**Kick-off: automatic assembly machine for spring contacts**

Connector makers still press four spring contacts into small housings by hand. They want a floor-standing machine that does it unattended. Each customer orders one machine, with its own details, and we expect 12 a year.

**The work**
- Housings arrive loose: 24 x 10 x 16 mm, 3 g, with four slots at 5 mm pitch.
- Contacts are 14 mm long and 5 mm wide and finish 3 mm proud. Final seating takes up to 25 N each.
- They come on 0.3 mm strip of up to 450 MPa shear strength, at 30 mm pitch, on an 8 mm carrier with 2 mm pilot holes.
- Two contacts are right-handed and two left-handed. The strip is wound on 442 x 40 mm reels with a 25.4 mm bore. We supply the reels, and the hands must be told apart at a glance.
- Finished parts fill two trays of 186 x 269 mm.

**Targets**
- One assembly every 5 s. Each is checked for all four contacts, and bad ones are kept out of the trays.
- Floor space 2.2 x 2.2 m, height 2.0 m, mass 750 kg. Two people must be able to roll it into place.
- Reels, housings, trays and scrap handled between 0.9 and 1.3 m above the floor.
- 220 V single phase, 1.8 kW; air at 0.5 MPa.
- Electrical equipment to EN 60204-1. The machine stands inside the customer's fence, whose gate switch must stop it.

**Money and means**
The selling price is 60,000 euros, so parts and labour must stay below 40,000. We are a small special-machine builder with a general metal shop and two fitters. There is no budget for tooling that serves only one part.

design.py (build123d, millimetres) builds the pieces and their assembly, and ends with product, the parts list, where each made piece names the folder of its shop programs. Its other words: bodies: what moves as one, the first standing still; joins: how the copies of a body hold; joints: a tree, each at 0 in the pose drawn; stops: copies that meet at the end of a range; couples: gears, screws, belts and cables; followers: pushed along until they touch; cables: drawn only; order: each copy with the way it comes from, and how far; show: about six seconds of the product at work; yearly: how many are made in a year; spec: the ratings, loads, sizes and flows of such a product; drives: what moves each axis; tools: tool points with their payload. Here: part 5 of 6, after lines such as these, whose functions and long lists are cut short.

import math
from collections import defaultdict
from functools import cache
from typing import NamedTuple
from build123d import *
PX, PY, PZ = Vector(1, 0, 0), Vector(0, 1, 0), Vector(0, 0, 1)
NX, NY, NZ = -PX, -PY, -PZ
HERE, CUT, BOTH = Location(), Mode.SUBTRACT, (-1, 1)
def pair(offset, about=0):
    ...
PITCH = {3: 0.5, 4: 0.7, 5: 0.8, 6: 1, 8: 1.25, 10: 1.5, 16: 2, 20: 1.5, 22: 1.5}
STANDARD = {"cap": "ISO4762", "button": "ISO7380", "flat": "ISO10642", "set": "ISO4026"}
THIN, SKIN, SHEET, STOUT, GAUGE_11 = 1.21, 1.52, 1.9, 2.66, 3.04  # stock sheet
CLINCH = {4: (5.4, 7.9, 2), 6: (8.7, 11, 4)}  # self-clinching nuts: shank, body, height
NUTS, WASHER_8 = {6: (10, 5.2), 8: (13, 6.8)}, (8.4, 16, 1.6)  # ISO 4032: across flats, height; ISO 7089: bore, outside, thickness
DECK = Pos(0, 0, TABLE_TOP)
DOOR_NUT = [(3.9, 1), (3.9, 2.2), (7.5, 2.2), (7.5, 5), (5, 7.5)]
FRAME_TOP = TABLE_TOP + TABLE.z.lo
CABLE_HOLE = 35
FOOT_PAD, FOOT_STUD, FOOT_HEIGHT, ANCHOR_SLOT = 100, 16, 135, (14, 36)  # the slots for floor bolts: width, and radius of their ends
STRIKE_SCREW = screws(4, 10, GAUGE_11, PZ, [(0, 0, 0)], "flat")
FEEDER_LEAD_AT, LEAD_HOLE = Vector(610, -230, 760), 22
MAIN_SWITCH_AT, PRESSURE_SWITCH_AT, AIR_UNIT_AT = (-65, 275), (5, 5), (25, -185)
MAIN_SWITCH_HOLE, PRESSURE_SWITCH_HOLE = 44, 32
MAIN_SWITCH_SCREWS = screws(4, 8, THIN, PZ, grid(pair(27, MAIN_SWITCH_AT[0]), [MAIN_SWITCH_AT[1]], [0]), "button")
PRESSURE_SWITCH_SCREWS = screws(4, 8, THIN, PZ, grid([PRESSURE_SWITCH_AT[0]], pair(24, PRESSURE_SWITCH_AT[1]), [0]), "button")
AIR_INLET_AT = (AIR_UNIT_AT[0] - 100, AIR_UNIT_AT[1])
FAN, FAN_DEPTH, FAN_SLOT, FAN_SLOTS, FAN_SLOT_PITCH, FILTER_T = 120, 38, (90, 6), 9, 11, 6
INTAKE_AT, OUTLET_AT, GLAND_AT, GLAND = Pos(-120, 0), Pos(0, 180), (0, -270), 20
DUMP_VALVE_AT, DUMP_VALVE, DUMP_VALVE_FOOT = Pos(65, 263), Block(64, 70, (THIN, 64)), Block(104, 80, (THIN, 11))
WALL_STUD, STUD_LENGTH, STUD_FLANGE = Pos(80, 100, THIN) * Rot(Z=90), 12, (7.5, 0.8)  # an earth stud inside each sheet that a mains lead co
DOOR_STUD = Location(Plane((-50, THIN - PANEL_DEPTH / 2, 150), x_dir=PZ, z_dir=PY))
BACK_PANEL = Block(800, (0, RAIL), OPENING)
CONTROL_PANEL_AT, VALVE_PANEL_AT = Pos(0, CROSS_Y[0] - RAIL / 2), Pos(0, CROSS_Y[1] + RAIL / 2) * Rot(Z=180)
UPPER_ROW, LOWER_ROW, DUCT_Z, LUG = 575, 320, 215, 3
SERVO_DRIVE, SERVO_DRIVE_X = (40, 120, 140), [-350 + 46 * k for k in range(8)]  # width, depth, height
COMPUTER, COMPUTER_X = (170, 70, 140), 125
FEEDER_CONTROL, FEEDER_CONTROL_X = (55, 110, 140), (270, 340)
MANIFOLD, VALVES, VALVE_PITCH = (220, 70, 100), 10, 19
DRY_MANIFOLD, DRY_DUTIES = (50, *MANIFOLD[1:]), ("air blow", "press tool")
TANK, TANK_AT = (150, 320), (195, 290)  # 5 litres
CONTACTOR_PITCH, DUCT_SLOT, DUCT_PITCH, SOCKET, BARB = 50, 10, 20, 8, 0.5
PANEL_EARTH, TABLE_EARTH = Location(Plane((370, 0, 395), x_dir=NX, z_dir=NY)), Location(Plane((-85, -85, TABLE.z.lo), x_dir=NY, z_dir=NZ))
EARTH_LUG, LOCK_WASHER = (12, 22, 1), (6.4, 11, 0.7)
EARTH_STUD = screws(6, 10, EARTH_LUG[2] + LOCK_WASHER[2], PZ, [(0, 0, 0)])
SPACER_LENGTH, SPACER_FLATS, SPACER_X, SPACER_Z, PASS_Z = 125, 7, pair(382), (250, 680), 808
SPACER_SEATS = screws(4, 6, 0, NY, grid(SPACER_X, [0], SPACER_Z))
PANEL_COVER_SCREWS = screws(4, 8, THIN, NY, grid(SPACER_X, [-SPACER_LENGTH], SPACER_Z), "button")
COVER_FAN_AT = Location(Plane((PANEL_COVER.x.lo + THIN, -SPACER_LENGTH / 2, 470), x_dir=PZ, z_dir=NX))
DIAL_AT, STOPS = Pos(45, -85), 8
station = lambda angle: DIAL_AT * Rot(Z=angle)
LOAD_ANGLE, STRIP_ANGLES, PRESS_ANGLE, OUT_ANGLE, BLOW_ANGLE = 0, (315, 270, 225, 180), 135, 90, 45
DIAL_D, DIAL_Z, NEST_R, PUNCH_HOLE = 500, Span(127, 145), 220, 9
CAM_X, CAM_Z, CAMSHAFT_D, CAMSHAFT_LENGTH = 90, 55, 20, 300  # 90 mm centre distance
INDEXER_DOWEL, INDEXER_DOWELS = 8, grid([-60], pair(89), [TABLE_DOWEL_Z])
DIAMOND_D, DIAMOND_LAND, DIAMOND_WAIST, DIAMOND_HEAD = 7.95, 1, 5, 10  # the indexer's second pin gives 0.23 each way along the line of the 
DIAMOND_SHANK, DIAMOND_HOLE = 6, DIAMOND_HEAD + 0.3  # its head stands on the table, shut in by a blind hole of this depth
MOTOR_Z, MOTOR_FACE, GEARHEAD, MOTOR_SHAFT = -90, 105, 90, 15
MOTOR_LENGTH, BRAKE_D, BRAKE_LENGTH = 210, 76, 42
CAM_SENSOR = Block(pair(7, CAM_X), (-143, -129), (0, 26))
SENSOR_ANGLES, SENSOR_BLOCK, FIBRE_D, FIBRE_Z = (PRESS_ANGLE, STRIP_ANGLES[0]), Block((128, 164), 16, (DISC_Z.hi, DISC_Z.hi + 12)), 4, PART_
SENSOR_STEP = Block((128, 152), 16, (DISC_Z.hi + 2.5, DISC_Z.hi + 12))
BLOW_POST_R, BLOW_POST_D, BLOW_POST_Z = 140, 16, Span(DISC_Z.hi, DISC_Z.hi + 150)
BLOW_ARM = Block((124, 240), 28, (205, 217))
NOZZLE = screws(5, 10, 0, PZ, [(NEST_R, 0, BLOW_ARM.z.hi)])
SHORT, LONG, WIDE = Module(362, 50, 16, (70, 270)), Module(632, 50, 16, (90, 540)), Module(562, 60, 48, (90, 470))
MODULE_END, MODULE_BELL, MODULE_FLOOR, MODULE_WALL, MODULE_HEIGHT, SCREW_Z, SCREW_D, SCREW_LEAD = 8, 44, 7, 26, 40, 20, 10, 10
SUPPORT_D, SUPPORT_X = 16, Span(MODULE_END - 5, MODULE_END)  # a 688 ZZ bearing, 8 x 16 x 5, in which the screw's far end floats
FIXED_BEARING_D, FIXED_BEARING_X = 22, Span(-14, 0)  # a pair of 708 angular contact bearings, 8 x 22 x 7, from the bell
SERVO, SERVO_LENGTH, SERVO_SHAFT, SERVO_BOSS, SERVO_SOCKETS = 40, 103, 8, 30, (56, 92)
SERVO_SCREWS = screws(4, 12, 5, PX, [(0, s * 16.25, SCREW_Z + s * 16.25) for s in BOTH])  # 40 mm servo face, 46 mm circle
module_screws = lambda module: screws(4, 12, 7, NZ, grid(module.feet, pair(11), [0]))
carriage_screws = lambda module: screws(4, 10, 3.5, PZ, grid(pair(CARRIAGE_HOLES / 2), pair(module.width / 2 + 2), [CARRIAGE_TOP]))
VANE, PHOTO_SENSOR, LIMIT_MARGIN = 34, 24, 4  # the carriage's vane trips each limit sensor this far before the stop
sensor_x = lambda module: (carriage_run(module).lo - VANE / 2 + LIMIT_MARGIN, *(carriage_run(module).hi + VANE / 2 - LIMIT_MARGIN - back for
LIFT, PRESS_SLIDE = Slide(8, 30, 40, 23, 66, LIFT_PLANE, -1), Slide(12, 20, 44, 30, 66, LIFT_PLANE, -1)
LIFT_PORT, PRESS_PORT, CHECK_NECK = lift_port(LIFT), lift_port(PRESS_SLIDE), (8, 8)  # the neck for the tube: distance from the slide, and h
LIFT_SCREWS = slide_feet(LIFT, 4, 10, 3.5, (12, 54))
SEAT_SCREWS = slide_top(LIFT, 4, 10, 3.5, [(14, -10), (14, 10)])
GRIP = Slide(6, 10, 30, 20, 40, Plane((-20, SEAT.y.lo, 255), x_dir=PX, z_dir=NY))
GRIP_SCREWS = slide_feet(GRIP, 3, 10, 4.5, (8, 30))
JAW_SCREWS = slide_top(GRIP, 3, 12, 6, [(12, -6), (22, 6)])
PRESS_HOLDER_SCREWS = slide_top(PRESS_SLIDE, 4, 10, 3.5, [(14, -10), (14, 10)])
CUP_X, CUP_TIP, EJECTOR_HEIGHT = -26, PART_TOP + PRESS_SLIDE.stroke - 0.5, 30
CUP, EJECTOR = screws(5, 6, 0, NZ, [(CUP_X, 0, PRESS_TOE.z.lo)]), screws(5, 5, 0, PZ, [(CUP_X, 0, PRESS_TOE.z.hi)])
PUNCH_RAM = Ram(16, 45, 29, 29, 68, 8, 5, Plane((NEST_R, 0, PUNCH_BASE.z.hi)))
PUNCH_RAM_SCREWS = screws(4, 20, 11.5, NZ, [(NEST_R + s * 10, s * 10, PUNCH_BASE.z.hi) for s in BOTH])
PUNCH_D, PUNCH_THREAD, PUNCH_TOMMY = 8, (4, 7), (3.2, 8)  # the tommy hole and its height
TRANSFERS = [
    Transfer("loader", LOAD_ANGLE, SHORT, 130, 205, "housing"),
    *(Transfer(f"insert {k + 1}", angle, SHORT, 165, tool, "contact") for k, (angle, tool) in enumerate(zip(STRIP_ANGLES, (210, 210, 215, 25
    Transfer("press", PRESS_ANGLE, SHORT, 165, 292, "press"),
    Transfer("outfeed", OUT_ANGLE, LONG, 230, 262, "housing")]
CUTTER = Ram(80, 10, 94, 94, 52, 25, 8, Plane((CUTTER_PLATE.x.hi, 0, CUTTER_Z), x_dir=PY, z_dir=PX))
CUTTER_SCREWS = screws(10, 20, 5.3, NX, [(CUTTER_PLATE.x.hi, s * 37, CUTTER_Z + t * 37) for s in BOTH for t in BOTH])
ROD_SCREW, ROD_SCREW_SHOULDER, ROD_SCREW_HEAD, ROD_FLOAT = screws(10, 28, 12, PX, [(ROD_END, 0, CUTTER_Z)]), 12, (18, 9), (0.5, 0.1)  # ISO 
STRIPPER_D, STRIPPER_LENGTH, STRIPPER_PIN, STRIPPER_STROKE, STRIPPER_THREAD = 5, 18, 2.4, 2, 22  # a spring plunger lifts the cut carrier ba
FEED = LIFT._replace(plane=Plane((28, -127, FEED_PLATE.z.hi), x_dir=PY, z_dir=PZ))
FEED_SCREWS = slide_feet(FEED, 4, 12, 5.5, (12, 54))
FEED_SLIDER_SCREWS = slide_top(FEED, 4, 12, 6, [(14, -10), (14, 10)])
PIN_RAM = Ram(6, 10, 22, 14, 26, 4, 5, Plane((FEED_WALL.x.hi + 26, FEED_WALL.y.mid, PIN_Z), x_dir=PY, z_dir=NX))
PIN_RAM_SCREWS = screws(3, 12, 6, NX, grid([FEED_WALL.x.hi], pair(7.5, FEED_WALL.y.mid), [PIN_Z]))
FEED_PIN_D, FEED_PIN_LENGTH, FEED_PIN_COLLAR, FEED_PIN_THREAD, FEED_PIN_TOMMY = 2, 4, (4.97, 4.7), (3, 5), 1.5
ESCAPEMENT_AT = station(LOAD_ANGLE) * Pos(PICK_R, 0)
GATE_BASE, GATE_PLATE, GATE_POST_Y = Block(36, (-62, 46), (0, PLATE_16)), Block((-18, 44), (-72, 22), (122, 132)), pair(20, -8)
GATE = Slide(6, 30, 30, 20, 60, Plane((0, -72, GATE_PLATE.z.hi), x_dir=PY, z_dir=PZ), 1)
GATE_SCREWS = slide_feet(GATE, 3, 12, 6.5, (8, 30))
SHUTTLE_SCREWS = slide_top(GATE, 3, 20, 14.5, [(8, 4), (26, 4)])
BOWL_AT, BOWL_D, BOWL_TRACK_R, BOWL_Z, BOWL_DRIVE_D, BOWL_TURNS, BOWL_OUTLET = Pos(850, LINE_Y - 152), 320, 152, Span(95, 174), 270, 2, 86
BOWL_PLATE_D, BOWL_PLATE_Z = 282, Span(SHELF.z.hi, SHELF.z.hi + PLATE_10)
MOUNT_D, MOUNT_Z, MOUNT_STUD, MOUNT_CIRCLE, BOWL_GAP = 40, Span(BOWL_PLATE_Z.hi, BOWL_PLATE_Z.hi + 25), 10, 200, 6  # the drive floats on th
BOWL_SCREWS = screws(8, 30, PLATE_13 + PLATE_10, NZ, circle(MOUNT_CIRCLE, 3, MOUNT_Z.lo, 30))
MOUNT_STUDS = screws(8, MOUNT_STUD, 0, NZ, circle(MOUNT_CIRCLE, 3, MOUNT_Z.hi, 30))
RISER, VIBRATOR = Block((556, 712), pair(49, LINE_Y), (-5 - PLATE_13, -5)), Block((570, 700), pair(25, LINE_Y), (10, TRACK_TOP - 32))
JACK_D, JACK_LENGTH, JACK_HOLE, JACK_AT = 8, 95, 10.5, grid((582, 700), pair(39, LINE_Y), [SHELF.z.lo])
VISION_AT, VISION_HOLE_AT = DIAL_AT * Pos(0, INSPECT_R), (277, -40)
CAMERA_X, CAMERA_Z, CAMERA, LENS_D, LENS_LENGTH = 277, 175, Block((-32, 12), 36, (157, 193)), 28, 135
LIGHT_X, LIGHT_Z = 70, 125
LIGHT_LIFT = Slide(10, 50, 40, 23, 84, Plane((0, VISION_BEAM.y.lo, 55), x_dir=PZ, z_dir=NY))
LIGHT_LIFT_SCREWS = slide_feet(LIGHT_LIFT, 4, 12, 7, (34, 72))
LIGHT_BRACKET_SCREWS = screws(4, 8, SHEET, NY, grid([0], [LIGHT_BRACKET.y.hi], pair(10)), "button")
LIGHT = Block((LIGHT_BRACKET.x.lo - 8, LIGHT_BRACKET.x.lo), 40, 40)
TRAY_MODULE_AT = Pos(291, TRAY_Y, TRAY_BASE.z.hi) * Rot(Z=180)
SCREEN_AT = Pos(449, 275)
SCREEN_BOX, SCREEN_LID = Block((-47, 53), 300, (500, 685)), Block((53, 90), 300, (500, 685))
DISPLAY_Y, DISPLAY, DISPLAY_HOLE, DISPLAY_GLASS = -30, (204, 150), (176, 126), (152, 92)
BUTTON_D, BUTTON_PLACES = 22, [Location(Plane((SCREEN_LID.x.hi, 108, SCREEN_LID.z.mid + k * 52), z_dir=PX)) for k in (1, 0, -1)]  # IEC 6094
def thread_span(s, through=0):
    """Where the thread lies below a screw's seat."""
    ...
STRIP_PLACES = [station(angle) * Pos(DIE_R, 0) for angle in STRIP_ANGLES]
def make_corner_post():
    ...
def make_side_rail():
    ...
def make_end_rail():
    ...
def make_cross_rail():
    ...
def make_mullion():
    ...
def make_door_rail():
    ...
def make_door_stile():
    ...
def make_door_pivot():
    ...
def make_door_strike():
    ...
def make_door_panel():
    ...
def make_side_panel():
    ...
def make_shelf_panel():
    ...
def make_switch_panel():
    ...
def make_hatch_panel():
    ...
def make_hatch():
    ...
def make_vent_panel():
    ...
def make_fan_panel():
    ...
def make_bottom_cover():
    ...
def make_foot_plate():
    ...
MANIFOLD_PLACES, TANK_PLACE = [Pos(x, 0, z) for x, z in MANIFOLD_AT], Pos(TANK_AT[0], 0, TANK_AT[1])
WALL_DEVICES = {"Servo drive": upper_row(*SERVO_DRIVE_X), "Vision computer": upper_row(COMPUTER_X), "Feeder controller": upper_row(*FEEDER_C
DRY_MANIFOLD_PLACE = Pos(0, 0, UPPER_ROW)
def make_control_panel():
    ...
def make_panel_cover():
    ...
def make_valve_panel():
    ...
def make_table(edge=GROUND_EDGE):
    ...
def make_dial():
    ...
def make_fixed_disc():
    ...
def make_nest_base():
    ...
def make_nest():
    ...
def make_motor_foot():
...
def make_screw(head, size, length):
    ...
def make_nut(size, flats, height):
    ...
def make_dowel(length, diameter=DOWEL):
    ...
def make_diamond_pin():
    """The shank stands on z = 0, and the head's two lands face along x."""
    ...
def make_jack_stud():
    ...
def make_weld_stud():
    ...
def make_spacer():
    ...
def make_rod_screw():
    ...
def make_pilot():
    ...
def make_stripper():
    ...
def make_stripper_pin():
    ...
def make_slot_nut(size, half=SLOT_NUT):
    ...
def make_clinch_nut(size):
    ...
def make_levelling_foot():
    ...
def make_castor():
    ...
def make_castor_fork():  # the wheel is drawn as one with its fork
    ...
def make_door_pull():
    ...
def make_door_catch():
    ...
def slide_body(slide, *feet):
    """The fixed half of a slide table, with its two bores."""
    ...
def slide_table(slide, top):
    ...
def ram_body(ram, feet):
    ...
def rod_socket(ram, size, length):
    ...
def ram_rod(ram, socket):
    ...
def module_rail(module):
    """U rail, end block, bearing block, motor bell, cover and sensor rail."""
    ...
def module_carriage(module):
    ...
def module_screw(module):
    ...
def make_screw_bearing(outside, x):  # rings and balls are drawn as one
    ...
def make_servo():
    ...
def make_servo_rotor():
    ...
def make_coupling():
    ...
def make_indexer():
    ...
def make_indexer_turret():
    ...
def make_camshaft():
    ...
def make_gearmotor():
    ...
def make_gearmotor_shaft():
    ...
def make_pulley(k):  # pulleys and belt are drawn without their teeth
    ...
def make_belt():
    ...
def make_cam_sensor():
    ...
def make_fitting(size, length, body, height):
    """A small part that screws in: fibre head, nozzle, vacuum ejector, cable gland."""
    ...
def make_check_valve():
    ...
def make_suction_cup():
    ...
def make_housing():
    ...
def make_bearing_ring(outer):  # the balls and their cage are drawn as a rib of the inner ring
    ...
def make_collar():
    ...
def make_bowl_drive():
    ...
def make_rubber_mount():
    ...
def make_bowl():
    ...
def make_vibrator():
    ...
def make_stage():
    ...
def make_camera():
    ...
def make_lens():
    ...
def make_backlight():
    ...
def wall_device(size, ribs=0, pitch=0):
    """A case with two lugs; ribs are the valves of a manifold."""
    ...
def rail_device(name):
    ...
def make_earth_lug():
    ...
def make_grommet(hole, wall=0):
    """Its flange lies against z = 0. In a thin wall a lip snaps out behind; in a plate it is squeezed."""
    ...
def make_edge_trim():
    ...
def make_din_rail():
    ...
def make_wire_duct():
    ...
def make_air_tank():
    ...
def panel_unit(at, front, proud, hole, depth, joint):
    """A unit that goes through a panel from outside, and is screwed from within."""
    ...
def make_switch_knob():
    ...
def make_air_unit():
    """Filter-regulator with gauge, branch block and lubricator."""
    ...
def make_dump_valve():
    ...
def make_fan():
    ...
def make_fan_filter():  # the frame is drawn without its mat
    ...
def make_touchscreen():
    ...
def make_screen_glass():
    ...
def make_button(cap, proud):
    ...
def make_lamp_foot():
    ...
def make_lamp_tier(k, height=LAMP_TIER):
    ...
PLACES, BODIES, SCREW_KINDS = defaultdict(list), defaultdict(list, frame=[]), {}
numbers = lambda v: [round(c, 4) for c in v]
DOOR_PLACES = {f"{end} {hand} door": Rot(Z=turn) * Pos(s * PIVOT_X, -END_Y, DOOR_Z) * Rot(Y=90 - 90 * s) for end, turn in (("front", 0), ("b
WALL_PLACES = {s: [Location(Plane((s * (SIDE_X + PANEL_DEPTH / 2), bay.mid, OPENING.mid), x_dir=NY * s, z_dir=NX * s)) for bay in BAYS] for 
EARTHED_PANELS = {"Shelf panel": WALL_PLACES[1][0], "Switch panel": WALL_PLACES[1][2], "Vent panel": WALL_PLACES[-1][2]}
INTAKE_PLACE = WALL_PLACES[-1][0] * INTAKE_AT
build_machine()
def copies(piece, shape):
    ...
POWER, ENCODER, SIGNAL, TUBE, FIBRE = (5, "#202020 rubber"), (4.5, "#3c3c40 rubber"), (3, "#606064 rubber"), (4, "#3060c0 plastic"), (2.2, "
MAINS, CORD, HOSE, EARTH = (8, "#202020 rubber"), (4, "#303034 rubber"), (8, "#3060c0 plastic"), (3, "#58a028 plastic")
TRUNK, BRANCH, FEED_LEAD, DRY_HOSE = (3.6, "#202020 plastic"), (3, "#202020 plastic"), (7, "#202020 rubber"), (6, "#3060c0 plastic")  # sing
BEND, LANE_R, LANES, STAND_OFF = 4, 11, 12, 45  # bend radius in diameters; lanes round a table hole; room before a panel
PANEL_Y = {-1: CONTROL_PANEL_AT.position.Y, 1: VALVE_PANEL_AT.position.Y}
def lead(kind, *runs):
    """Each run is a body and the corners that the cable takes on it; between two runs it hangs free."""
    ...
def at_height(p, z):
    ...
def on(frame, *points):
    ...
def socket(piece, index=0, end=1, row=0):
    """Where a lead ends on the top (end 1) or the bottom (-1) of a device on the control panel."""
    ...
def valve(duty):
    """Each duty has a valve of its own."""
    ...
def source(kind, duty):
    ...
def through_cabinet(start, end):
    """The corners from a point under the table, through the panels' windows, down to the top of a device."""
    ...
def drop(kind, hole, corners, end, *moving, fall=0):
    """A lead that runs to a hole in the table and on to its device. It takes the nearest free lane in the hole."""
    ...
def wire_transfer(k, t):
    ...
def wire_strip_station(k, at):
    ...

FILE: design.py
def wire_table():
    for k, t in enumerate(TRANSFERS):
        wire_transfer(k, t)
    for k, at in enumerate(STRIP_PLACES, 1):
        wire_strip_station(k, at)
    for kind, z in ((TUBE, 30), (SIGNAL, 60)):
        drop(kind, "press", on(DECK * station(PRESS_ANGLE), (NEST_R, PUNCH_RAM.depth / 2, z), (NEST_R, 55, z)), source(kind, "press lift"))  # the punch is teed into the press's valve
    for kind, y in ((TUBE, -60), (SIGNAL, -40)):
        drop(kind, "loader", on(DECK * ESCAPEMENT_AT, (-GATE.width / 2, y, GATE_PLATE.z.hi + 6), (-15 + y / 2, y, GATE_PLATE.z.hi + 6)), source(kind, "escapement"))
    frame, tray = DECK * VISION_AT, DECK * TRAY_MODULE_AT
    for s, hand, hole in zip(BOTH, ("left", "right"), ("outfeed", "vision")):
        rear, port, y = s * (CAMERA_X + CAMERA.x.hi), s * (LIGHT_X + LIGHT_LIFT.width / 2), -55 * s
        drop(CORD, hole, on(frame, (rear, 0, CAMERA_Z), (rear + s * 30, 0, CAMERA_Z), (rear + s * 30, y, CAMERA_Z - 20)), socket("Vision computer", row=s > 0), fall=80 * (s > 0))
        for kind, z in ((TUBE, 65), (SIGNAL, 72)):
            drop(kind, hole, on(frame, (port, 18, z), (port + s * 25, 18, z), (port + s * 25, y, z)), source(kind, f"{hand} light"))
        x = s * (LIGHT_X + LIGHT.x.mid)
        drop(CORD, hole, on(frame, (x, -45, 75), (x, -45, 40), (x + s * 40, y, 40)), socket("Controller"), (f"{hand} light", on(frame, (x, LIGHT.y.lo, LIGHT_Z), (x, LIGHT.y.lo - 4, LIGHT_Z))))
    for angle in SENSOR_ANGLES:
        drop(FIBRE, "dial", on(DECK * station(angle), (SENSOR_STEP.x.hi - 9, 0, FIBRE_Z), (60, 0, FIBRE_Z)), socket("Terminal row"))
    top = BLOW_ARM.z.hi + 18
    drop(TUBE, "dial", on(DECK * station(BLOW_ANGLE), (NEST_R, 0, top), (NEST_R, 0, top + 18), (BLOW_POST_R, 22, top + 18), (60, 0, FIBRE_Z + 8)), valve("air blow"))
    drop(SIGNAL, "cam", on(DECK * DIAL_AT, (CAM_X, CAM_SENSOR.y.lo, 14), (CAM_X, CAM_SENSOR.y.lo - 25, 14)), socket("Controller"))
    for row, (kind, x) in enumerate(zip((POWER, ENCODER), SERVO_SOCKETS)):
        start = Vector(WIDE.length + x, SERVO / 2 + 9, SCREW_Z)
        drop(kind, "tray", on(tray, start, start + PY * 42), socket("Servo drive", len(TRANSFERS), row=row), fall=100)
    start = Vector(sensor_x(WIDE)[-1] + PHOTO_SENSOR / 2, WIDE.width / 2 + 8, 9)
    drop(SIGNAL, "tray", on(tray, start, start + PX * 90), socket("Controller"))
    frame, middle = DECK * SCREEN_AT, SCREEN_LID.z.mid
    drop(POWER, "screen", on(frame, (SCREEN_LID.x.hi - 30, DISPLAY_Y, middle), (30, DISPLAY_Y, middle)), socket("Controller"), fall=60)
    for at, piece in zip(BUTTON_PLACES, ("Safety relay", "Controller", "Controller")):
        drop(CORD, "screen", on(frame * at, (0, 0, -40), (0, 0, -70)), socket(piece))
    lamp = on(frame, (0, 0, SCREEN_BOX.z.hi))
    lead(CORD, ("frame", [*lamp, *through_cabinet(lamp[0], socket("Controller"))]))
    winding, brake = Vector(CAM_X + GEARHEAD / 2 - 1, MOTOR_FACE - MOTOR_LENGTH + 20, MOTOR_Z), Vector(CAM_X, MOTOR_FACE - MOTOR_LENGTH - BRAKE_LENGTH, MOTOR_Z)
    for start in on(DECK * DIAL_AT, winding, winding + PX * 40), on(DECK * DIAL_AT, brake, brake + NY * 40):
        lead(POWER, ("frame", [*start, *through_cabinet(start[-1], socket("Motor controller"))]))
    gland = Vector(-BOWL_DRIVE_D / 2 - 3, 0, BOWL_PLATE_Z.hi + BOWL_GAP + 8)
    starts = on(DECK * BOWL_AT, gland, gland + NX * 37), on(DECK, (FEEDER_LEAD_AT.X, VIBRATOR.y.lo, 45), (FEEDER_LEAD_AT.X, VIBRATOR.y.lo - 30, 45))
    for k, start in enumerate(starts):
        hole = FEEDER_LEAD_AT + PY * pair(4)[k]
        inside = hole + NX * (150 + 60 * k)
        end = socket("Feeder controller", 1 - k)
        lead(POWER, ("frame", [*start, at_height(hole, start[-1].Z), hole, inside, *through_cabinet(inside, end)[1:]]))


def wire_cabinet():
    left, right, high = WALL_PLACES[-1][2], WALL_PLACES[1][2], FRAME_TOP - 70
    gland, switch = on(left * Pos(GLAND_AT), NZ * 40, PZ * 70), on(right * Pos(MAIN_SWITCH_AT), (-8, 0, 60), (-8, 0, 110), (8, 0, 60), (8, 0, 150))
    earth = on(left * Pos(GLAND_AT), PZ * 10, PZ * 140)  # the earth core leaves the supply lead at the gland
    lead(MAINS, ("frame", [*gland, at_height(gland[-1], high), at_height(switch[1] + NX * 120, high), switch[1] + NX * 40, switch[0]]))
    lead(MAINS, ("frame", [*switch[2:], *through_cabinet(switch[3] + NX * 60, socket("Breaker"))]))
    lead(EARTH, ("frame", [*earth, *through_cabinet(earth[-1], socket("Terminal row"))]))
    for start in on(INTAKE_PLACE, (40, 0, THIN + FAN_DEPTH), (40, 0, 90)), on(right * Pos(PRESSURE_SWITCH_AT), (6, 0, 30), (6, 0, 70)):
        lead(CORD, ("frame", [*start, *through_cabinet(start[-1], socket("Terminal row"))]))
    start = on(CONTROL_PANEL_AT * COVER_FAN_AT, (0, 0, THIN + FAN_DEPTH), (0, 0, 70))
    behind = Vector(start[-1].X, PANEL_Y[-1] + 2 * STAND_OFF, start[-1].Z)
    lead(CORD, ("frame", [*start, behind, *through_cabinet(behind + PX * 80, socket("Terminal row"))]))
    wire_control_panel()
    wire_earths()
    pipe_air()


def wire_control_panel():
    links = [(TRUNK, "Breaker", 0, "Contactor", 0), (TRUNK, "Contactor", 0, "Contactor", 1), (TRUNK, "Contactor", 1, "Servo breaker", 0), (TRUNK, "Contactor", 1, "Feeder breaker", 0),
             (TRUNK, "Breaker", 0, "Supply breaker", 0), (BRANCH, "Servo breaker", 0, "Terminal row", 0), (BRANCH, "Feeder breaker", 0, "Terminal row", 0),
             (BRANCH, "Feeder breaker", 0, "Motor controller", 0), (BRANCH, "Supply breaker", 0, "Power supply", 0), (BRANCH, "Power supply", 0, "Terminal row", 0),
             (CORD, "Terminal row", 0, "Safety relay", 0), (CORD, "Terminal row", 0, "Controller", 0), (CORD, "Safety relay", 0, "Contactor", 0),
             (CORD, "Safety relay", 0, "Contactor", 1), (CORD, "Controller", 0, "Motor controller", 0), (CORD, "Safety relay", 0, "Controller", 0)]
    for k, (kind, *link) in enumerate(links):
        ends, level = [socket(*link[j:j + 2], -1) for j in (0, 2)], DUCT_Z - 14 + 4 * (k % 3)
        for core in (0,) if kind is CORD else pair(2):
            a, b = (Vector(round(p.X / DUCT_PITCH) * DUCT_PITCH + core, PANEL_Y[-1] - 8 - 2 * k, p.Z) for p in ends)
            lead(kind, ("frame", [a, at_height(a, level), at_height(b, level), b]))
    for piece, places in WALL_DEVICES.items():
        for k in range(len(places)):
            for row, (kind, device) in enumerate(((CORD if piece == "Vision computer" else FEED_LEAD, "Terminal row"), (SIGNAL, "Controller"))):
                start, end = socket(piece, k, -1, row), socket(device)
                level = start.Z - 35 + 12 * row
                lead(kind, ("frame", [start, at_height(start, level), at_height(end, level), end]))


def wire_earths():
    tail = lambda at, z=0: on(at, *((EARTH_LUG[1] + x, 0, z + LOCK_WASHER[2] + 2.5) for x in (0, 16)))
    panel, table, end = tail(CONTROL_PANEL_AT * PANEL_EARTH), tail(DECK * TABLE_EARTH), socket("Terminal row")
    lead(EARTH, ("frame", [end, at_height(end, panel[0].Z), *panel[::-1]]))
    lead(EARTH, ("frame", [*table, *through_cabinet(table[-1], socket("Terminal row"))]))
    for at in EARTHED_PANELS.values():
        start = tail(at * WALL_STUD, STUD_FLANGE[1])
        inside = start[-1] + Plane(at).z_dir * 80
        lead(EARTH, ("frame", [*start, inside, *through_cabinet(inside, socket("Terminal row"))]))
    for name, at in DOOR_PLACES.items():  # a slack strap crosses each door's hinge
        start = tail(at * DOOR_STUD, STUD_FLANGE[1])
        x, y = math.copysign(BACK_PANEL.x.hi + 25, at.position.X), at.position.Y
        strap = [Vector(x, y * k, start[-1].Z) for k in (0.89, 0.5)]
        lead(EARTH, (name, [*start, start[-1] + Plane(at * DOOR_STUD).z_dir * 25]), ("frame", [*strap, *through_cabinet(strap[-1], socket("Terminal row"))]))


def pipe_air():
    right, dump = WALL_PLACES[1][2], WALL_PLACES[1][2] * DUMP_VALVE_AT
    tank = on(VALVE_PANEL_AT * TANK_PLACE * Pos(0, -TANK[0] / 2 - 10), *((x, 0, z) for x in pair(30) for z in (TANK[0] / 2, TANK[0] / 2 + 45)))
    port = AIR_UNIT_AT[0] - AIR_INLET_AT[0] - 56
    inlet = on(right * Pos(AIR_INLET_AT), (port, 0, -41), (0, 0, -41), (0, 0, 80))
    lead(HOSE, ("frame", on(right * Pos(AIR_UNIT_AT), (56, 0, -41), (80, 0, -41))))  # from the plant's air line
    lead(HOSE, ("frame", [*inlet, at_height(inlet[-1], tank[1].Z + 10), tank[3] + PZ * 10, tank[2]]))
    supply, = on(dump, (-18, DUMP_VALVE.y.lo, 40))
    lead(HOSE, ("frame", [*tank[:2], Vector(supply.X, tank[1].Y, tank[1].Z), at_height(supply, tank[1].Z + 120), supply]))
    for k, at in enumerate(MANIFOLD_PLACES):
        outlet, = on(dump, (18, DUMP_VALVE.y.lo, 26 + 12 * k))
        port, level = on(VALVE_PANEL_AT * at, (0, -MANIFOLD[1], 0), (0, -MANIFOLD[1] - 110 - 12 * k, 0)), UPPER_ROW + 70 + 12 * k
        lead(HOSE, ("frame", [outlet, at_height(outlet, level), Vector(outlet.X, port[1].Y, level), at_height(port[1], level), *port[::-1]]))
    dry, port = on(right * Pos(AIR_UNIT_AT), (0, 0, 0), (0, 0, 110)), on(VALVE_PANEL_AT * DRY_MANIFOLD_PLACE, (0, -MANIFOLD[1] / 2, -MANIFOLD[2] / 2), (0, -MANIFOLD[1] / 2, -MANIFOLD[2] / 2 - 70))
    lead(DRY_HOSE, ("frame", [*dry, at_height(dry[-1], port[1].Z), *port[::-1]]))
    coil = on(dump, (0, 20, DUMP_VALVE.z.hi), (0, 20, DUMP_VALVE.z.hi + 50))
    lead(SIGNAL, ("frame", [*coil, *through_cabinet(coil[-1], socket("Safety relay"))]))
    gauge = on(right * Pos(PRESSURE_SWITCH_AT), (-6, 0, 30), (-6, 0, 120))
    head = on(VALVE_PANEL_AT * TANK_PLACE * Pos(0, -TANK[0] / 2 - 10), NX * (TANK[1] / 2 + 60), NX * TANK[1] / 2)
    lead(TUBE, ("frame", [*gauge, at_height(gauge[-1], head[0].Z), *head]))
    for at, width in (*((p, MANIFOLD[0]) for p in MANIFOLD_PLACES), (DRY_MANIFOLD_PLACE, DRY_MANIFOLD[0])):
        plug = on(VALVE_PANEL_AT * at, (width / 2, -20, 0), (width / 2 + 25, -20, 0))
        lead(POWER, ("frame", [*plug, *through_cabinet(plug[-1], socket("Controller"))]))


wire_table()
wire_cabinet()


if __name__ == "__main__":
    assembly = Compound(children=[
        *copies("Side rail", make_side_rail()),  # Side rail
        *copies("Slot nut M6", make_slot_nut(6)),  # Slot nut M6
        *copies("Mullion", make_mullion()),  # Mullion
        *copies("Shelf panel", make_shelf_panel()),  # Shelf panel
        *copies("Earth stud", make_weld_stud()),  # Earth stud
        *copies("Nut M6", make_nut(6, *NUTS[6])),  # Nut M6
        *copies("Side panel", make_side_panel()),  # Side panel
        *copies("Switch panel", make_switch_panel()),  # Switch panel
        *copies("Slot nut M8", make_slot_nut(8)),  # Slot nut M8
        *copies("Main switch", panel_unit(MAIN_SWITCH_AT, (66, 66), 12, MAIN_SWITCH_HOLE, 60, MAIN_SWITCH_SCREWS)),  # Main switch
        *copies("Main switch knob", make_switch_knob()),  # Main switch knob
        *copies("Panel grommet", make_grommet(LEAD_HOLE, THIN)),  # Panel grommet
        *copies("Pressure switch", panel_unit(PRESSURE_SWITCH_AT, (62, 66), 10, PRESSURE_SWITCH_HOLE, 30, PRESSURE_SWITCH_SCREWS)),  # Pressure switch
        *copies("Air unit", make_air_unit()),  # Air unit
        *copies("Dump valve", make_dump_valve()),  # Dump valve
        *copies("Cross rail", make_cross_rail()),  # Cross rail
        *copies("Fan panel", make_fan_panel()),  # Fan panel
        *copies("Hatch panel", make_hatch_panel()),  # Hatch panel
        *copies("Clinch nut M4", make_clinch_nut(4)),  # Clinch nut M4
        *copies("Hatch", make_hatch()),  # Hatch
        *copies("Vent panel", make_vent_panel()),  # Vent panel
        *copies("Fan", make_fan()),  # Fan
        *copies("Fan filter", make_fan_filter()),  # Fan filter
        *copies("Cable gland", make_fitting(GLAND, 10, 26, 26)),  # Cable gland
        *copies("Gland nut", make_nut(GLAND, 26, 6)),  # Gland nut
        *copies("Corner post", make_corner_post()),  # Corner post
        *copies("Foot plate", make_foot_plate()),  # Foot plate
        *copies("Castor", make_castor()),  # Castor
        *copies("Castor fork", make_castor_fork()),  # Castor fork
        *copies("Levelling foot", make_levelling_foot()),  # Levelling foot
        *copies("Nut M16", make_nut(FOOT_STUD, 24, 14.8)),  # Nut M16
        *copies("Control panel", make_control_panel()),  # Control panel
        *copies("Clinch nut M6", make_clinch_nut(6)),  # Clinch nut M6
        *copies("Edge trim", make_edge_trim()),  # Edge trim
        *copies("Wall grommet", make_grommet(CABLE_HOLE, STOUT)),  # Wall grommet
        *copies("Servo drive", wall_device(SERVO_DRIVE)),  # Servo drive
        *copies("Vision computer", wall_device(COMPUTER)),  # Vision computer
        *copies("Feeder controller", wall_device(FEEDER_CONTROL)),  # Feeder controller
        *copies("DIN rail", make_din_rail()),  # DIN rail
        *copies("Breaker", rail_device("Breaker")),  # Breaker
        *copies("Contactor", rail_device("Contactor")),  # Contactor
        *copies("Safety relay", rail_device("Safety relay")),  # Safety relay
        *copies("Power supply", rail_device("Power supply")),  # Power supply
        *copies("Motor controller", rail_device("Motor controller")),  # Motor controller
        *copies("Servo breaker", rail_device("Servo breaker")),  # Servo breaker
        *copies("Supply breaker", rail_device("Supply breaker")),  # Supply breaker
        *copies("Feeder breaker", rail_device("Feeder breaker")),  # Feeder breaker
        *copies("Controller", rail_device("Controller")),  # Controller
        *copies("Terminal row", rail_device("Terminal row")),  # Terminal row
        *copies("Wire duct", make_wire_duct()),  # Wire duct
        *copies("Lock washer", washer(*LOCK_WASHER[:2], (0, LOCK_WASHER[2]))),  # Lock washer
        *copies("Earth lug", make_earth_lug()),  # Earth lug
        *copies("Cover spacer", make_spacer()),  # Cover spacer
        *copies("Panel cover", make_panel_cover()),  # Panel cover
        *copies("Valve panel", make_valve_panel()),  # Valve panel
        *copies("Valve manifold", wall_device(MANIFOLD, VALVES, VALVE_PITCH)),  # Valve manifold
        *copies("Dry manifold", wall_device(DRY_MANIFOLD, len(DRY_DUTIES), VALVE_PITCH)),  # Dry manifold
        *copies("Air tank", make_air_tank()),  # Air tank
        *copies("End rail", make_end_rail()),  # End rail
        *copies("Door pivot", make_door_pivot()),  # Door pivot
        *copies("Door catch", make_door_catch()),  # Door catch
        *copies("Door stile", make_door_stile()),  # Door stile
        *copies("Door rail", make_door_rail()),  # Door rail
        *copies("Door panel", make_door_panel()),  # Door panel
        *copies("Door pull", make_door_pull()),  # Door pull
        *copies("Door slot nut", make_slot_nut(STRIKE_SCREW.size, DOOR_NUT)),  # Door slot nut
        *copies("Door strike", make_door_strike()),  # Door strike
        *copies("Table", make_table()),  # Table
        *copies("Table grommet", make_grommet(CABLE_HOLE)),  # Table grommet
        *copies("Dowel 8x30", make_dowel(30, INDEXER_DOWEL)),  # Dowel 8x30
        *copies("Diamond pin", make_diamond_pin()),  # Diamond pin
        *copies("Tray base", make_tray_base()),  # Tray base
        *copies("Wide module", module_rail(WIDE)),  # Wide module
        *copies("Wide carriage", module_carriage(WIDE)),  # Wide carriage
        *copies("Wide ball screw", module_screw(WIDE)),  # Wide ball screw
        *copies("Wide support bearing", make_screw_bearing(SUPPORT_D, SUPPORT_X)),  # Wide support bearing
        *copies("Wide fixed bearing", make_screw_bearing(FIXED_BEARING_D, FIXED_BEARING_X)),  # Wide fixed bearing
        *copies("Coupling", make_coupling()),  # Coupling
        *copies("Servo motor", make_servo()),  # Servo motor
        *copies("Servo rotor", make_servo_rotor()),  # Servo rotor
        *copies("Tray post", make_tray_post()),  # Tray post
        *copies("Tray carrier", make_tray_carrier()),  # Tray carrier
        *copies("Long fence", make_long_fence()),  # Long fence
        *copies("Cross fence", make_cross_fence()),  # Cross fence
        *copies("Tray pallet", make_tray_pallet()),  # Tray pallet
        *copies("Motor foot", make_motor_foot()),  # Motor foot
        *copies("Gearmotor", make_gearmotor()),  # Gearmotor
        *copies("Gearmotor shaft", make_gearmotor_shaft()),  # Gearmotor shaft
        *copies("Motor pulley", make_pulley(1)),  # Motor pulley
        *copies("Cam sensor", make_cam_sensor()),  # Cam sensor
        *copies("Indexer", make_indexer()),  # Indexer
        *copies("Indexer turret", make_indexer_turret()),  # Indexer turret
        *copies("Indexer camshaft", make_camshaft()),  # Indexer camshaft
        *copies("Cam pulley", make_pulley(0)),  # Cam pulley
        *copies("Flag cam", make_flag_cam()),  # Flag cam
        *copies("Dowel 4x20", make_dowel(20)),  # Dowel 4x20
        *copies("Belt", make_belt()),  # Belt
        *copies("Belt guard", make_belt_guard()),  # Belt guard
        *copies("Motor guard", make_motor_guard()),  # Motor guard
        *copies("Station base", make_station_base()),  # Station base
        *copies("Cutter plate", make_cutter_plate()),  # Cutter plate
        *copies("Cutter rib", make_cutter_rib()),  # Cutter rib
        *copies("Cutter cylinder", ram_body(CUTTER, CUTTER_SCREWS)),  # Cutter cylinder
        *copies("Cutter cylinder rod", ram_rod(CUTTER, ROD_SCREW)),  # Cutter cylinder rod
        *copies("Cutting block", make_cutting_block()),  # Cutting block
        *copies("Pilot", make_pilot()),  # Pilot
        *copies("Rod screw", make_rod_screw()),  # Rod screw
        *copies("Die base", make_die_base()),  # Die base
        *copies("Die seat", make_die_seat()),  # Die seat
        *copies("Stripper", make_stripper()),  # Stripper
        *copies("Stripper pin", make_stripper_pin()),  # Stripper pin
        *copies("Die cover", make_die_cover()),  # Die cover
        *copies("Channel lid", make_channel_lid()),  # Channel lid
        *copies("Scrap chute", make_scrap_chute()),  # Scrap chute
        *copies("Feed base", make_feed_base()),  # Feed base
        *copies("Feed plate", make_feed_plate()),  # Feed plate
        *copies("Feed track", make_feed_track()),  # Feed track
        *copies("Feed cover", make_feed_cover()),  # Feed cover
        *copies("Feed slide", slide_body(FEED, FEED_SCREWS)),  # Feed slide
        *copies("Feed slide table", slide_table(FEED, FEED_SLIDER_SCREWS)),  # Feed slide table
        *copies("Feed slider", make_feed_slider()),  # Feed slider
        *copies("Pin cylinder", ram_body(PIN_RAM, PIN_RAM_SCREWS)),  # Pin cylinder
        *copies("Pin cylinder rod", ram_rod(PIN_RAM, rod_socket(PIN_RAM, *FEED_PIN_THREAD))),  # Pin cylinder rod
        *copies("Feed pin", make_feed_pin()),  # Feed pin
        *copies("Box locator", make_box_locator()),  # Box locator
        *copies("Box floor", make_box_floor()),  # Box floor
        *copies("Scrap box", make_scrap_box()),  # Scrap box
        *copies("Punch base", make_punch_base()),  # Punch base
        *copies("Punch cylinder", ram_body(PUNCH_RAM, PUNCH_RAM_SCREWS)),  # Punch cylinder
        *copies("Punch cylinder rod", ram_rod(PUNCH_RAM, rod_socket(PUNCH_RAM, *PUNCH_THREAD))),  # Punch cylinder rod
        *copies("Holding punch", make_holding_punch()),  # Holding punch
        *copies("Dial", make_dial()),  # Dial
        *copies("Dowel 4x30", make_dowel(30)),  # Dowel 4x30
        *copies("Nest base", make_nest_base()),  # Nest base
        *copies("Nest", make_nest()),  # Nest
        *copies("Housing", make_housing()),  # Housing
        *copies("Fixed disc", make_fixed_disc()),  # Fixed disc
        *copies("Sensor block", make_sensor_block()),  # Sensor block
        *copies("Fibre head", make_fitting(FIBRE_D, 12, 4.2, 9)),  # Fibre head
        *copies("Entry sensor block", make_sensor_block()),  # Entry sensor block
        *copies("Blow arm", make_blow_arm()),  # Blow arm
        *copies("Dirt shield", make_dirt_shield()),  # Dirt shield
        *copies("Blow nozzle", make_fitting(NOZZLE.size, NOZZLE.length, 10, 18)),  # Blow nozzle
        *copies("Blow post", make_blow_post()),  # Blow post
        *copies("Track bar", make_track_bar()),  # Track bar
        *copies("Track post", make_track_post()),  # Track post
        *copies("Reel post", make_reel_post()),  # Reel post
        *copies("Bearing housing", make_bearing_housing()),  # Bearing housing
        *copies("Bearing outer ring", make_bearing_ring(True)),  # Bearing outer ring
        *copies("Bearing inner ring", make_bearing_ring(False)),  # Bearing inner ring
        *copies("Bearing spacer", make_bearing_spacer()),  # Bearing spacer
        *copies("Drag felt", make_drag_felt()),  # Drag felt
        *copies("Reel spindle", make_reel_spindle()),  # Reel spindle
        *copies("End washer", make_end_washer()),  # End washer
        *copies("Reel arm", make_reel_arm()),  # Reel arm
        *copies("Straightening track", make_straightening_track()),  # Straightening track
        *copies("Strip guide", make_strip_guide()),  # Strip guide
        *copies("Reel disc", make_reel_disc()),  # Reel disc
        *copies("Reel flange", make_reel_flange()),  # Reel flange
        *copies("Reel core", make_reel_core()),  # Reel core
        *copies("Collar", make_collar()),  # Collar
        *copies("Stepped core", make_stepped_core()),  # Stepped core
        *copies("Reel ring", make_reel_ring()),  # Reel ring
        *copies("Escapement plate", make_escapement_plate()),  # Escapement plate
        *copies("Escapement post", make_escapement_post()),  # Escapement post
        *copies("Escapement slide", slide_body(GATE, GATE_SCREWS)),  # Escapement slide
        *copies("Escapement slide table", slide_table(GATE, SHUTTLE_SCREWS)),  # Escapement slide table
        *copies("Escapement track", make_escapement_track()),  # Escapement track
        *copies("Shuttle", make_shuttle()),  # Shuttle
        *copies("Escapement base", make_escapement_base()),  # Escapement base

        *copies("Shelf", make_shelf()),  # Shelf
        *copies("Shelf grommet", make_grommet(LEAD_HOLE)),  # Shelf grommet
        *copies("Shelf hanger", make_shelf_hanger()),  # Shelf hanger
        *copies("Jack stud", make_jack_stud()),  # Jack stud
        *copies("Nut M8", make_nut(8, *NUTS[8])),  # Nut M8
        *copies("Washer M8", washer(*WASHER_8[:2], (0, WASHER_8[2]))),  # Washer M8
        *copies("Feeder riser", make_feeder_riser()),  # Feeder riser
        *copies("Linear vibrator", make_vibrator()),  # Linear vibrator
        *copies("Linear track", make_linear_track()),  # Linear track
        *copies("Track cover", make_track_cover()),  # Track cover
        *copies("Bowl plate", make_bowl_plate()),  # Bowl plate
        *copies("Rubber mount", make_rubber_mount()),  # Rubber mount
        *copies("Bowl drive", make_bowl_drive()),  # Bowl drive
        *copies("Bowl", make_bowl()),  # Bowl
        *copies("Vision beam", make_vision_beam()),  # Vision beam
        *copies("Low stand", make_low_stand()),  # Low stand
        *copies("Reject pan", make_reject_pan()),  # Reject pan
        *copies("Light slide", slide_body(LIGHT_LIFT, LIGHT_LIFT_SCREWS)),  # Light slide
        *copies("Light slide table", slide_table(LIGHT_LIFT, LIGHT_BRACKET_SCREWS.at(Pos(0, 0, LIGHT_Z)))),  # Light slide table
        *copies("Light bracket", make_light_bracket()),  # Light bracket
        *copies("Backlight", make_backlight()),  # Backlight
        *copies("Camera seat", make_camera_seat()),  # Camera seat
        *copies("Camera stage", make_stage()),  # Camera stage
        *copies("Small camera", make_camera()),  # Small camera
        *copies("Lens", make_lens()),  # Lens
        *copies("Camera", make_camera()),  # Camera
        *copies("Beam", make_beam()),  # Beam
        *copies("Stand", make_stand()),  # Stand
        *copies("Short module", module_rail(SHORT)),  # Short module
        *copies("Short carriage", module_carriage(SHORT)),  # Short carriage
        *copies("Short ball screw", module_screw(SHORT)),  # Short ball screw
        *copies("Short support bearing", make_screw_bearing(SUPPORT_D, SUPPORT_X)),  # Short support bearing
        *copies("Short fixed bearing", make_screw_bearing(FIXED_BEARING_D, FIXED_BEARING_X)),  # Short fixed bearing
        *copies("Chain anchor", make_chain_anchor()),  # Chain anchor
        *copies("Head plate", make_head_plate()),  # Head plate
        *copies("Lift slide", slide_body(LIFT, LIFT_SCREWS, LIFT_PORT)),  # Lift slide
        *copies("Lift slide table", slide_table(LIFT, SEAT_SCREWS)),  # Lift slide table
        *copies("Check valve", make_check_valve()),  # Check valve
        *copies("Chain plate", make_chain_plate()),  # Chain plate
        *copies("Gripper seat", make_gripper_seat()),  # Gripper seat
        *copies("Grip slide", slide_body(GRIP, GRIP_SCREWS)),  # Grip slide
        *copies("Grip slide table", slide_table(GRIP, JAW_SCREWS)),  # Grip slide table
        *copies("Housing anvil", make_housing_anvil()),  # Housing anvil
        *copies("Housing jaw", make_housing_jaw()),  # Housing jaw
        *copies("Contact anvil", make_contact_anvil()),  # Contact anvil
        *copies("Contact jaw", make_contact_jaw()),  # Contact jaw
        *copies("Press slide", slide_body(PRESS_SLIDE, LIFT_SCREWS, PRESS_PORT)),  # Press slide
        *copies("Press slide table", slide_table(PRESS_SLIDE, PRESS_HOLDER_SCREWS)),  # Press slide table
        *copies("Press holder", make_press_holder()),  # Press holder
        *copies("Press block", make_press_block()),  # Press block
        *copies("Suction cup", make_suction_cup()),  # Suction cup
        *copies("Vacuum ejector", make_fitting(EJECTOR.size, EJECTOR.length, 10, EJECTOR_HEIGHT)),  # Vacuum ejector
        *copies("Long beam", make_long_beam()),  # Long beam
        *copies("Long module", module_rail(LONG)),  # Long module
        *copies("Long carriage", module_carriage(LONG)),  # Long carriage
        *copies("Long ball screw", module_screw(LONG)),  # Long ball screw
        *copies("Long support bearing", make_screw_bearing(SUPPORT_D, SUPPORT_X)),  # Long support bearing
        *copies("Long fixed bearing", make_screw_bearing(FIXED_BEARING_D, FIXED_BEARING_X)),  # Long fixed bearing
        *copies("Outfeed plate", make_outfeed_plate()),  # Outfeed plate
        *copies("Tube socket", make_tube_socket()),  # Tube socket
        *copies("Screen tube", make_screen_tube()),  # Screen tube
        *copies("Tube cap", make_tube_cap()),  # Tube cap
        *copies("Screen box", make_screen_box()),  # Screen box
        *copies("Screen brace", make_screen_brace()),  # Screen brace
        *copies("Lamp foot", make_lamp_foot()),  # Lamp foot
        *copies("Green lamp", make_lamp_tier(0)),  # Green lamp
        *copies("Yellow lamp", make_lamp_tier(1)),  # Yellow lamp
        *copies("Red lamp", make_lamp_tier(2)),  # Red lamp
        *copies("Lamp cap", make_lamp_tier(3, 9)),  # Lamp cap
        *copies("Screen lid", make_screen_lid()),  # Screen lid
        *copies("Touchscreen", make_touchscreen()),  # Touchscreen
        *copies("Screen glass", make_screen_glass()),  # Screen glass
        *copies("Stop button", make_button(40, 30)),  # Stop button
        *copies("Start button", make_button(24, 16)),  # Start button
        *copies("Warning lamp", make_button(29, 20)),  # Warning lamp
        *copies("Button nut", make_nut(BUTTON_D, 28, 6)),  # Button nut
        *copies("Lid clasp", make_lid_clasp()),  # Lid clasp
        *copies("Bottom cover", make_bottom_cover()),  # Bottom cover
        *copies("Button screw M3x6", make_screw("button", 3, 6)),  # Button screw M3x6
        *copies("Button screw M4x6", make_screw("button", 4, 6)),  # Button screw M4x6
        *copies("Button screw M4x8", make_screw("button", 4, 8)),  # Button screw M4x8
        *copies("Button screw M4x10", make_screw("button", 4, 10)),  # Button screw M4x10
        *copies("Button screw M4x16", make_screw("button", 4, 16)),  # Button screw M4x16
        *copies("Button screw M5x12", make_screw("button", 5, 12)),  # Button screw M5x12
        *copies("Button screw M6x12", make_screw("button", 6, 12)),  # Button screw M6x12
        *copies("Button screw M8x20", make_screw("button", 8, 20)),  # Button screw M8x20
        *copies("Cap screw M3x6", make_screw("cap", 3, 6)),  # Cap screw M3x6
        *copies("Cap screw M3x8", make_screw("cap", 3, 8)),  # Cap screw M3x8
        *copies("Cap screw M3x10", make_screw("cap", 3, 10)),  # Cap screw M3x10
        *copies("Cap screw M3x12", make_screw("cap", 3, 12)),  # Cap screw M3x12
        *copies("Cap screw M3x20", make_screw("cap", 3, 20)),  # Cap screw M3x20
        *copies("Cap screw M4x10", make_screw("cap", 4, 10)),  # Cap screw M4x10
        *copies("Cap screw M4x12", make_screw("cap", 4, 12)),  # Cap screw M4x12
        *copies("Cap screw M4x16", make_screw("cap", 4, 16)),  # Cap screw M4x16
        *copies("Cap screw M4x20", make_screw("cap", 4, 20)),  # Cap screw M4x20
        *copies("Cap screw M4x25", make_screw("cap", 4, 25)),  # Cap screw M4x25
        *copies("Cap screw M5x16", make_screw("cap", 5, 16)),  # Cap screw M5x16
        *copies("Cap screw M5x35", make_screw("cap", 5, 35)),  # Cap screw M5x35
        *copies("Cap screw M6x10", make_screw("cap", 6, 10)),  # Cap screw M6x10
        *copies("Cap screw M6x12", make_screw("cap", 6, 12)),  # Cap screw M6x12
        *copies("Cap screw M6x16", make_screw("cap", 6, 16)),  # Cap screw M6x16
        *copies("Cap screw M6x20", make_screw("cap", 6, 20)),  # Cap screw M6x20
        *copies("Cap screw M6x25", make_screw("cap", 6, 25)),  # Cap screw M6x25
        *copies("Cap screw M6x30", make_screw("cap", 6, 30)),  # Cap screw M6x30
        *copies("Cap screw M8x20", make_screw("cap", 8, 20)),  # Cap screw M8x20
        *copies("Cap screw M8x25", make_screw("cap", 8, 25)),  # Cap screw M8x25
        *copies("Cap screw M8x30", make_screw("cap", 8, 30)),  # Cap screw M8x30
        *copies("Cap screw M8x35", make_screw("cap", 8, 35)),  # Cap screw M8x35
        *copies("Cap screw M8x85", make_screw("cap", 8, 85)),  # Cap screw M8x85
        *copies("Cap screw M10x20", make_screw("cap", 10, 20)),  # Cap screw M10x20
        *copies("Cap screw M10x30", make_screw("cap", 10, 30)),  # Cap screw M10x30
        *copies("Flat screw M3x8", make_screw("flat", 3, 8)),  # Flat screw M3x8
        *copies("Flat screw M4x10", make_screw("flat", 4, 10)),  # Flat screw M4x10
        *copies("Flat screw M4x12", make_screw("flat", 4, 12)),  # Flat screw M4x12
        *copies("Flat screw M6x20", make_screw("flat", 6, 20)),  # Flat screw M6x20
        *copies("Flat screw M8x30", make_screw("flat", 8, 30)),  # Flat screw M8x30
        *copies("Set screw M3x6", make_screw("set", 3, 6)),  # Set screw M3x6
        *copies("Set screw M5x8", make_screw("set", 5, 8)),  # Set screw M5x8
        *copies("Set screw M6x10", make_screw("set", 6, 10)),  # Set screw M6x10
        *copies("Set screw M8x10", make_screw("set", 8, 10)),  # Set screw M8x10
    ])


def made(material, finish, *pieces, **more):
    return {piece: {"folder": piece.lower().replace(" ", "_"), "material": material, "finish": finish, **more} for piece in pieces}


def thread(size, a, b, male=False, pitch=None):
    return {"male": male, "d": size, "pitch": pitch or PITCH[size], "from": numbers(a), "to": numbers(b)}


def bought(name, grams, finish, *joints, threads=(), **more):
    tapped = [thread(s.size, *((p * Pos(0, 0, -z)).position for z in thread_span(s))) for s in joints for p in s.places]
    return {"bought": name, "grams": grams, "finish": finish, "threads": [*tapped, *threads], **more}


def shank(size, length, pitch=None):
    return [thread(size, (0, 0, 0), (0, 0, -length), True, pitch)]


def bore(size, lo, hi, pitch=None):
    return [thread(size, (0, 0, lo), (0, 0, hi), False, pitch)]


def slide_unit(piece, slide, feet, top, grams, *ports):
    name = f"guided air cylinder with table, twin {slide.bore} mm bores, {slide.stroke} mm stroke, {'stroke adjuster, ' * abs(slide.adjuster)}two magnetic switches ({piece.lower()})"
    return {piece: bought(name, 0.6 * grams, "#b9bcc4 aluminium", feet, *ports), f"{piece} table": bought(name, 0.4 * grams, "#d9b6c0 aluminium" if slide is LIFT else "steel", top)}


def ram_unit(piece, ram, feet, socket, grams):
    name = f"compact air cylinder, {ram.bore} mm bore, {ram.stroke} mm stroke, with magnetic switches"
    return {piece: bought(name, grams[0], "#6e6f80 aluminium", feet), f"{piece} rod": bought(name, grams[1], "steel", socket)}


def module_unit(kind, module, grams):
    name = f"ball screw module {module.width} x {module.length}, lead {SCREW_LEAD}, with cover and four photo sensors"
    return {f"{kind} module": bought(name, grams, "#3a3a42 paint", module_screws(module), SERVO_SCREWS.at(Pos(module.length, 0))),
            f"{kind} carriage": bought(name, 250, "#8c8c90 aluminium", carriage_screws(module)), f"{kind} ball screw": bought(name, round(0.55 * module.length), "steel"),
            f"{kind} support bearing": bought(name, 4, "steel"), f"{kind} fixed bearing": bought(name, 24, "steel")}


ALUMINIUM, PROFILE, BENT_ALUMINIUM, STEEL, SHEET_STEEL, TOOL_STEEL, TURNED_STEEL = (
    "aluminium 6061-T6", "aluminium 6063-T6", "aluminium 5052-H32", "mild steel S235", "steel DC01", "tool steel O1", "free-cutting steel 11SMnPb30")
INDEXER, GEARMOTOR = "cam indexer gearbox, 90 mm centres, 8 stops, 270 degree cam, fixed hollow centre", "AC motor 220 V 60 W, 90 mm frame, with power-off electromagnetic brake and 15:1 gearhead"
SERVO_MOTOR, BEARING, BOWL_FEEDER = "AC servo motor 220 V 100 W, 0.32 N m, 3000 rpm, with encoder", "ball bearing 6905 ZZ, 25 x 42 x 9", "vibratory bowl feeder 320 mm, 220 V 150 W, tooled"
TOWER_LAMP, TOUCHSCREEN, MAIN_SWITCH = "tower lamp 24 V 3 W, three colours", "touchscreen 7 inch, 24 V 7 W", "main switch 250 V 25 A, two poles, lockable"
CASTOR, STRIPPER = "low swivel castor 75 mm with nylon wheel, 400 kg", "spring plunger M5 with pin, 2 mm stroke, 6 to 17 N"
LENS_THREAD = [(CAMERA.x.lo + x, 0, CAMERA_Z) for x in (0, 4, 6)]
through_thread = lambda s, length: [thread(s.size, p.position, (p * Pos(0, 0, -length)).position) for p in s.places]
PIECES = {
    **made(PROFILE, "#858587 aluminium", "Corner post", "Side rail", "End rail", "Cross rail", "Mullion", "Door stile", "Door rail"),
    **made(SHEET_STEEL, "#9c9fe2 paint", "Side panel", "Shelf panel", "Switch panel", "Fan panel", "Vent panel", "Hatch panel", "Hatch"),
    **made(SHEET_STEEL, "#7f8198 paint", "Door panel"),
    **made(SHEET_STEEL, "zinc steel", "Bottom cover", "Control panel", "Panel cover", "Valve panel", "End washer", "Door strike"),
    **made(SHEET_STEEL, "#8e8e92 paint", "Belt guard", "Motor guard", "Screen box", "Screen lid"),
    **made(SHEET_STEEL, "#a80808 paint", "Scrap chute", "Box floor", "Reject pan"),
    **made(STEEL, "#a80808 paint", "Scrap box"),
    **made(STEEL, "#fbfbfb paint", "Table"),
    **made(STEEL, "#adacb0 paint", "Shelf", "Bowl plate", "Screen tube", "Tube cap"),
    **made(STEEL, "#8e8e92 paint", "Screen brace"),
    **made(STEEL, "zinc steel", "Foot plate", "Motor foot"),
    **made(STEEL, "#77777a steel", "Station base", "Cutter plate", "Cutter rib", "Die base", "Channel lid"),
    **made(TURNED_STEEL, "nickel", "Door pivot", "Track post", "Reel post", "Escapement post", "Tray post", "Blow post", "Bearing spacer", "Reel spindle", "Shelf hanger"),
    **made("alloy steel 42CrMo4", "#3c3c40 steel", "Nest", "Feed track", "Housing jaw", "Housing anvil", "Holding punch"),  # as sold, about 30 HRC
    **made(TOOL_STEEL, "#3c3c40 steel", "Cutting block", "Die seat", "Contact jaw", "Contact anvil", "Press block"),
    **made("case-hardening steel 16MnCr5", "#3c3c40 steel", "Feed pin"),
    **made(TOOL_STEEL, "#f0c8a0 steel", "Die cover"),
    **made("stainless steel 304", "stainless steel", "Linear track", "Track cover", "Feed cover", "Escapement track", "Shuttle"),
    **made("brass C360", "#f2ee22 brass", "Strip guide", "Straightening track"),
    **made(ALUMINIUM, "#737375 aluminium", "Dial", "Vision beam", "Camera seat", "Feeder riser", "Long fence", "Cross fence", "Tube socket", "Lid clasp"),
    **made(ALUMINIUM, "#fbfbfb aluminium", "Fixed disc", "Tray base", "Tray carrier", "Long beam", "Blow arm"),
    **made(ALUMINIUM, "#d9a584 aluminium", "Beam"),
    **made(ALUMINIUM, "#b4b4bc aluminium", "Stand", "Low stand", "Head plate", "Outfeed plate", "Gripper seat", "Press holder", "Punch base", "Track bar", "Reel arm", "Bearing housing", "Flag cam", "Box locator"),
    **made(ALUMINIUM, "#2e2e33 aluminium", "Feed base", "Feed plate"),
    **made(ALUMINIUM, "#9ff0f4 aluminium", "Feed slider", "Escapement base", "Escapement plate"),
    **made(ALUMINIUM, "#c86a6e aluminium", "Nest base"),
    **made(ALUMINIUM, "#f4f0a0 aluminium", "Sensor block"),
    "Entry sensor block": {"folder": "sensor_block", "material": ALUMINIUM, "finish": "#8c8cfa aluminium"},
    **made(BENT_ALUMINIUM, "#8c8cfa aluminium", "Chain plate", "Chain anchor"),
    **made(BENT_ALUMINIUM, "#f0f0f0 aluminium", "Reel disc", "Dirt shield", "Light bracket"),
    **made("ABS", "#fbc29b plastic", "Reel flange", "Reel core"),
    **made("ABS", "#e8bda0 plastic", "Reel ring", "Stepped core"),
    **made("acetal (POM)", "#fbfbfb plastic", "Tray pallet"),
    **made("felt", "grey felt", "Drag felt"),
    **{piece: {"bought": f"{STANDARD[s.head]} M{s.size}x{s.length}"} for piece, s in SCREW_KINDS.items()},
    **{f"Nut M{size}": {"bought": f"ISO4032 M{size}"} for size in (*NUTS, FOOT_STUD)},
    "Washer M8": {"bought": "ISO7089 M8"},
    "Earth stud": bought("weld stud ISO 13918 PT, M6 by 12, coppered steel", 2.6, "copper", material=STEEL, threads=[thread(EARTH_STUD.size, (0, 0, STUD_FLANGE[1]), (0, 0, STUD_LENGTH), True)]),
    "Jack stud": {"bought": f"ROD M{JACK_D}x{JACK_LENGTH}"},
    **{f"Clinch nut M{size}": {"bought": f"CLINCH M{size}"} for size in CLINCH},
    **{f"Dowel {size}": {"bought": f"ISO2338 {size}"} for size in ("4x20", "4x30", "8x30")},
    "Diamond pin": bought(f"diamond locating pin, hardened, {DIAMOND_SHANK} mm press-fit shank, head {DIAMOND_D} x {DIAMOND_HEAD}", 5, "steel"),
    "Rod screw": bought("shoulder screw ISO 7379 12 x 12, M10", 38, "black steel", threads=[thread(ROD_SCREW.size, (0, 0, -ROD_SCREW.grip), (0, 0, -ROD_SCREW.length), True)]),
    "Pilot": bought("pilot pin 2 x 10, hardened and ground", 0.2, "steel"),
    "Stripper": bought(STRIPPER, 2, "black steel", threads=[thread(STRIPPER_D, (0, 0, STRIPPER_STROKE), (0, 0, STRIPPER_STROKE + STRIPPER_LENGTH), True)]),
    "Stripper pin": bought(STRIPPER, 0.3, "steel"),
    "Cover spacer": bought(f"hexagon spacer M4 x {SPACER_LENGTH}, male and female", 42, "zinc steel", threads=shank(SPACER_SEATS.size, SPACER_SEATS.length) + bore(PANEL_COVER_SCREWS.size, SPACER_LENGTH - 10, SPACER_LENGTH)),
    "Rubber mount": bought("rubber mount 40 x 25, M8 male and female, 45 Shore A", 65, "black rubber",
                           threads=[thread(MOUNT_STUDS.size, (0, 0, MOUNT_Z.hi), (0, 0, MOUNT_Z.hi + MOUNT_STUD), True), *bore(BOWL_SCREWS.size, MOUNT_Z.lo, MOUNT_Z.lo + MOUNT_STUD)]),
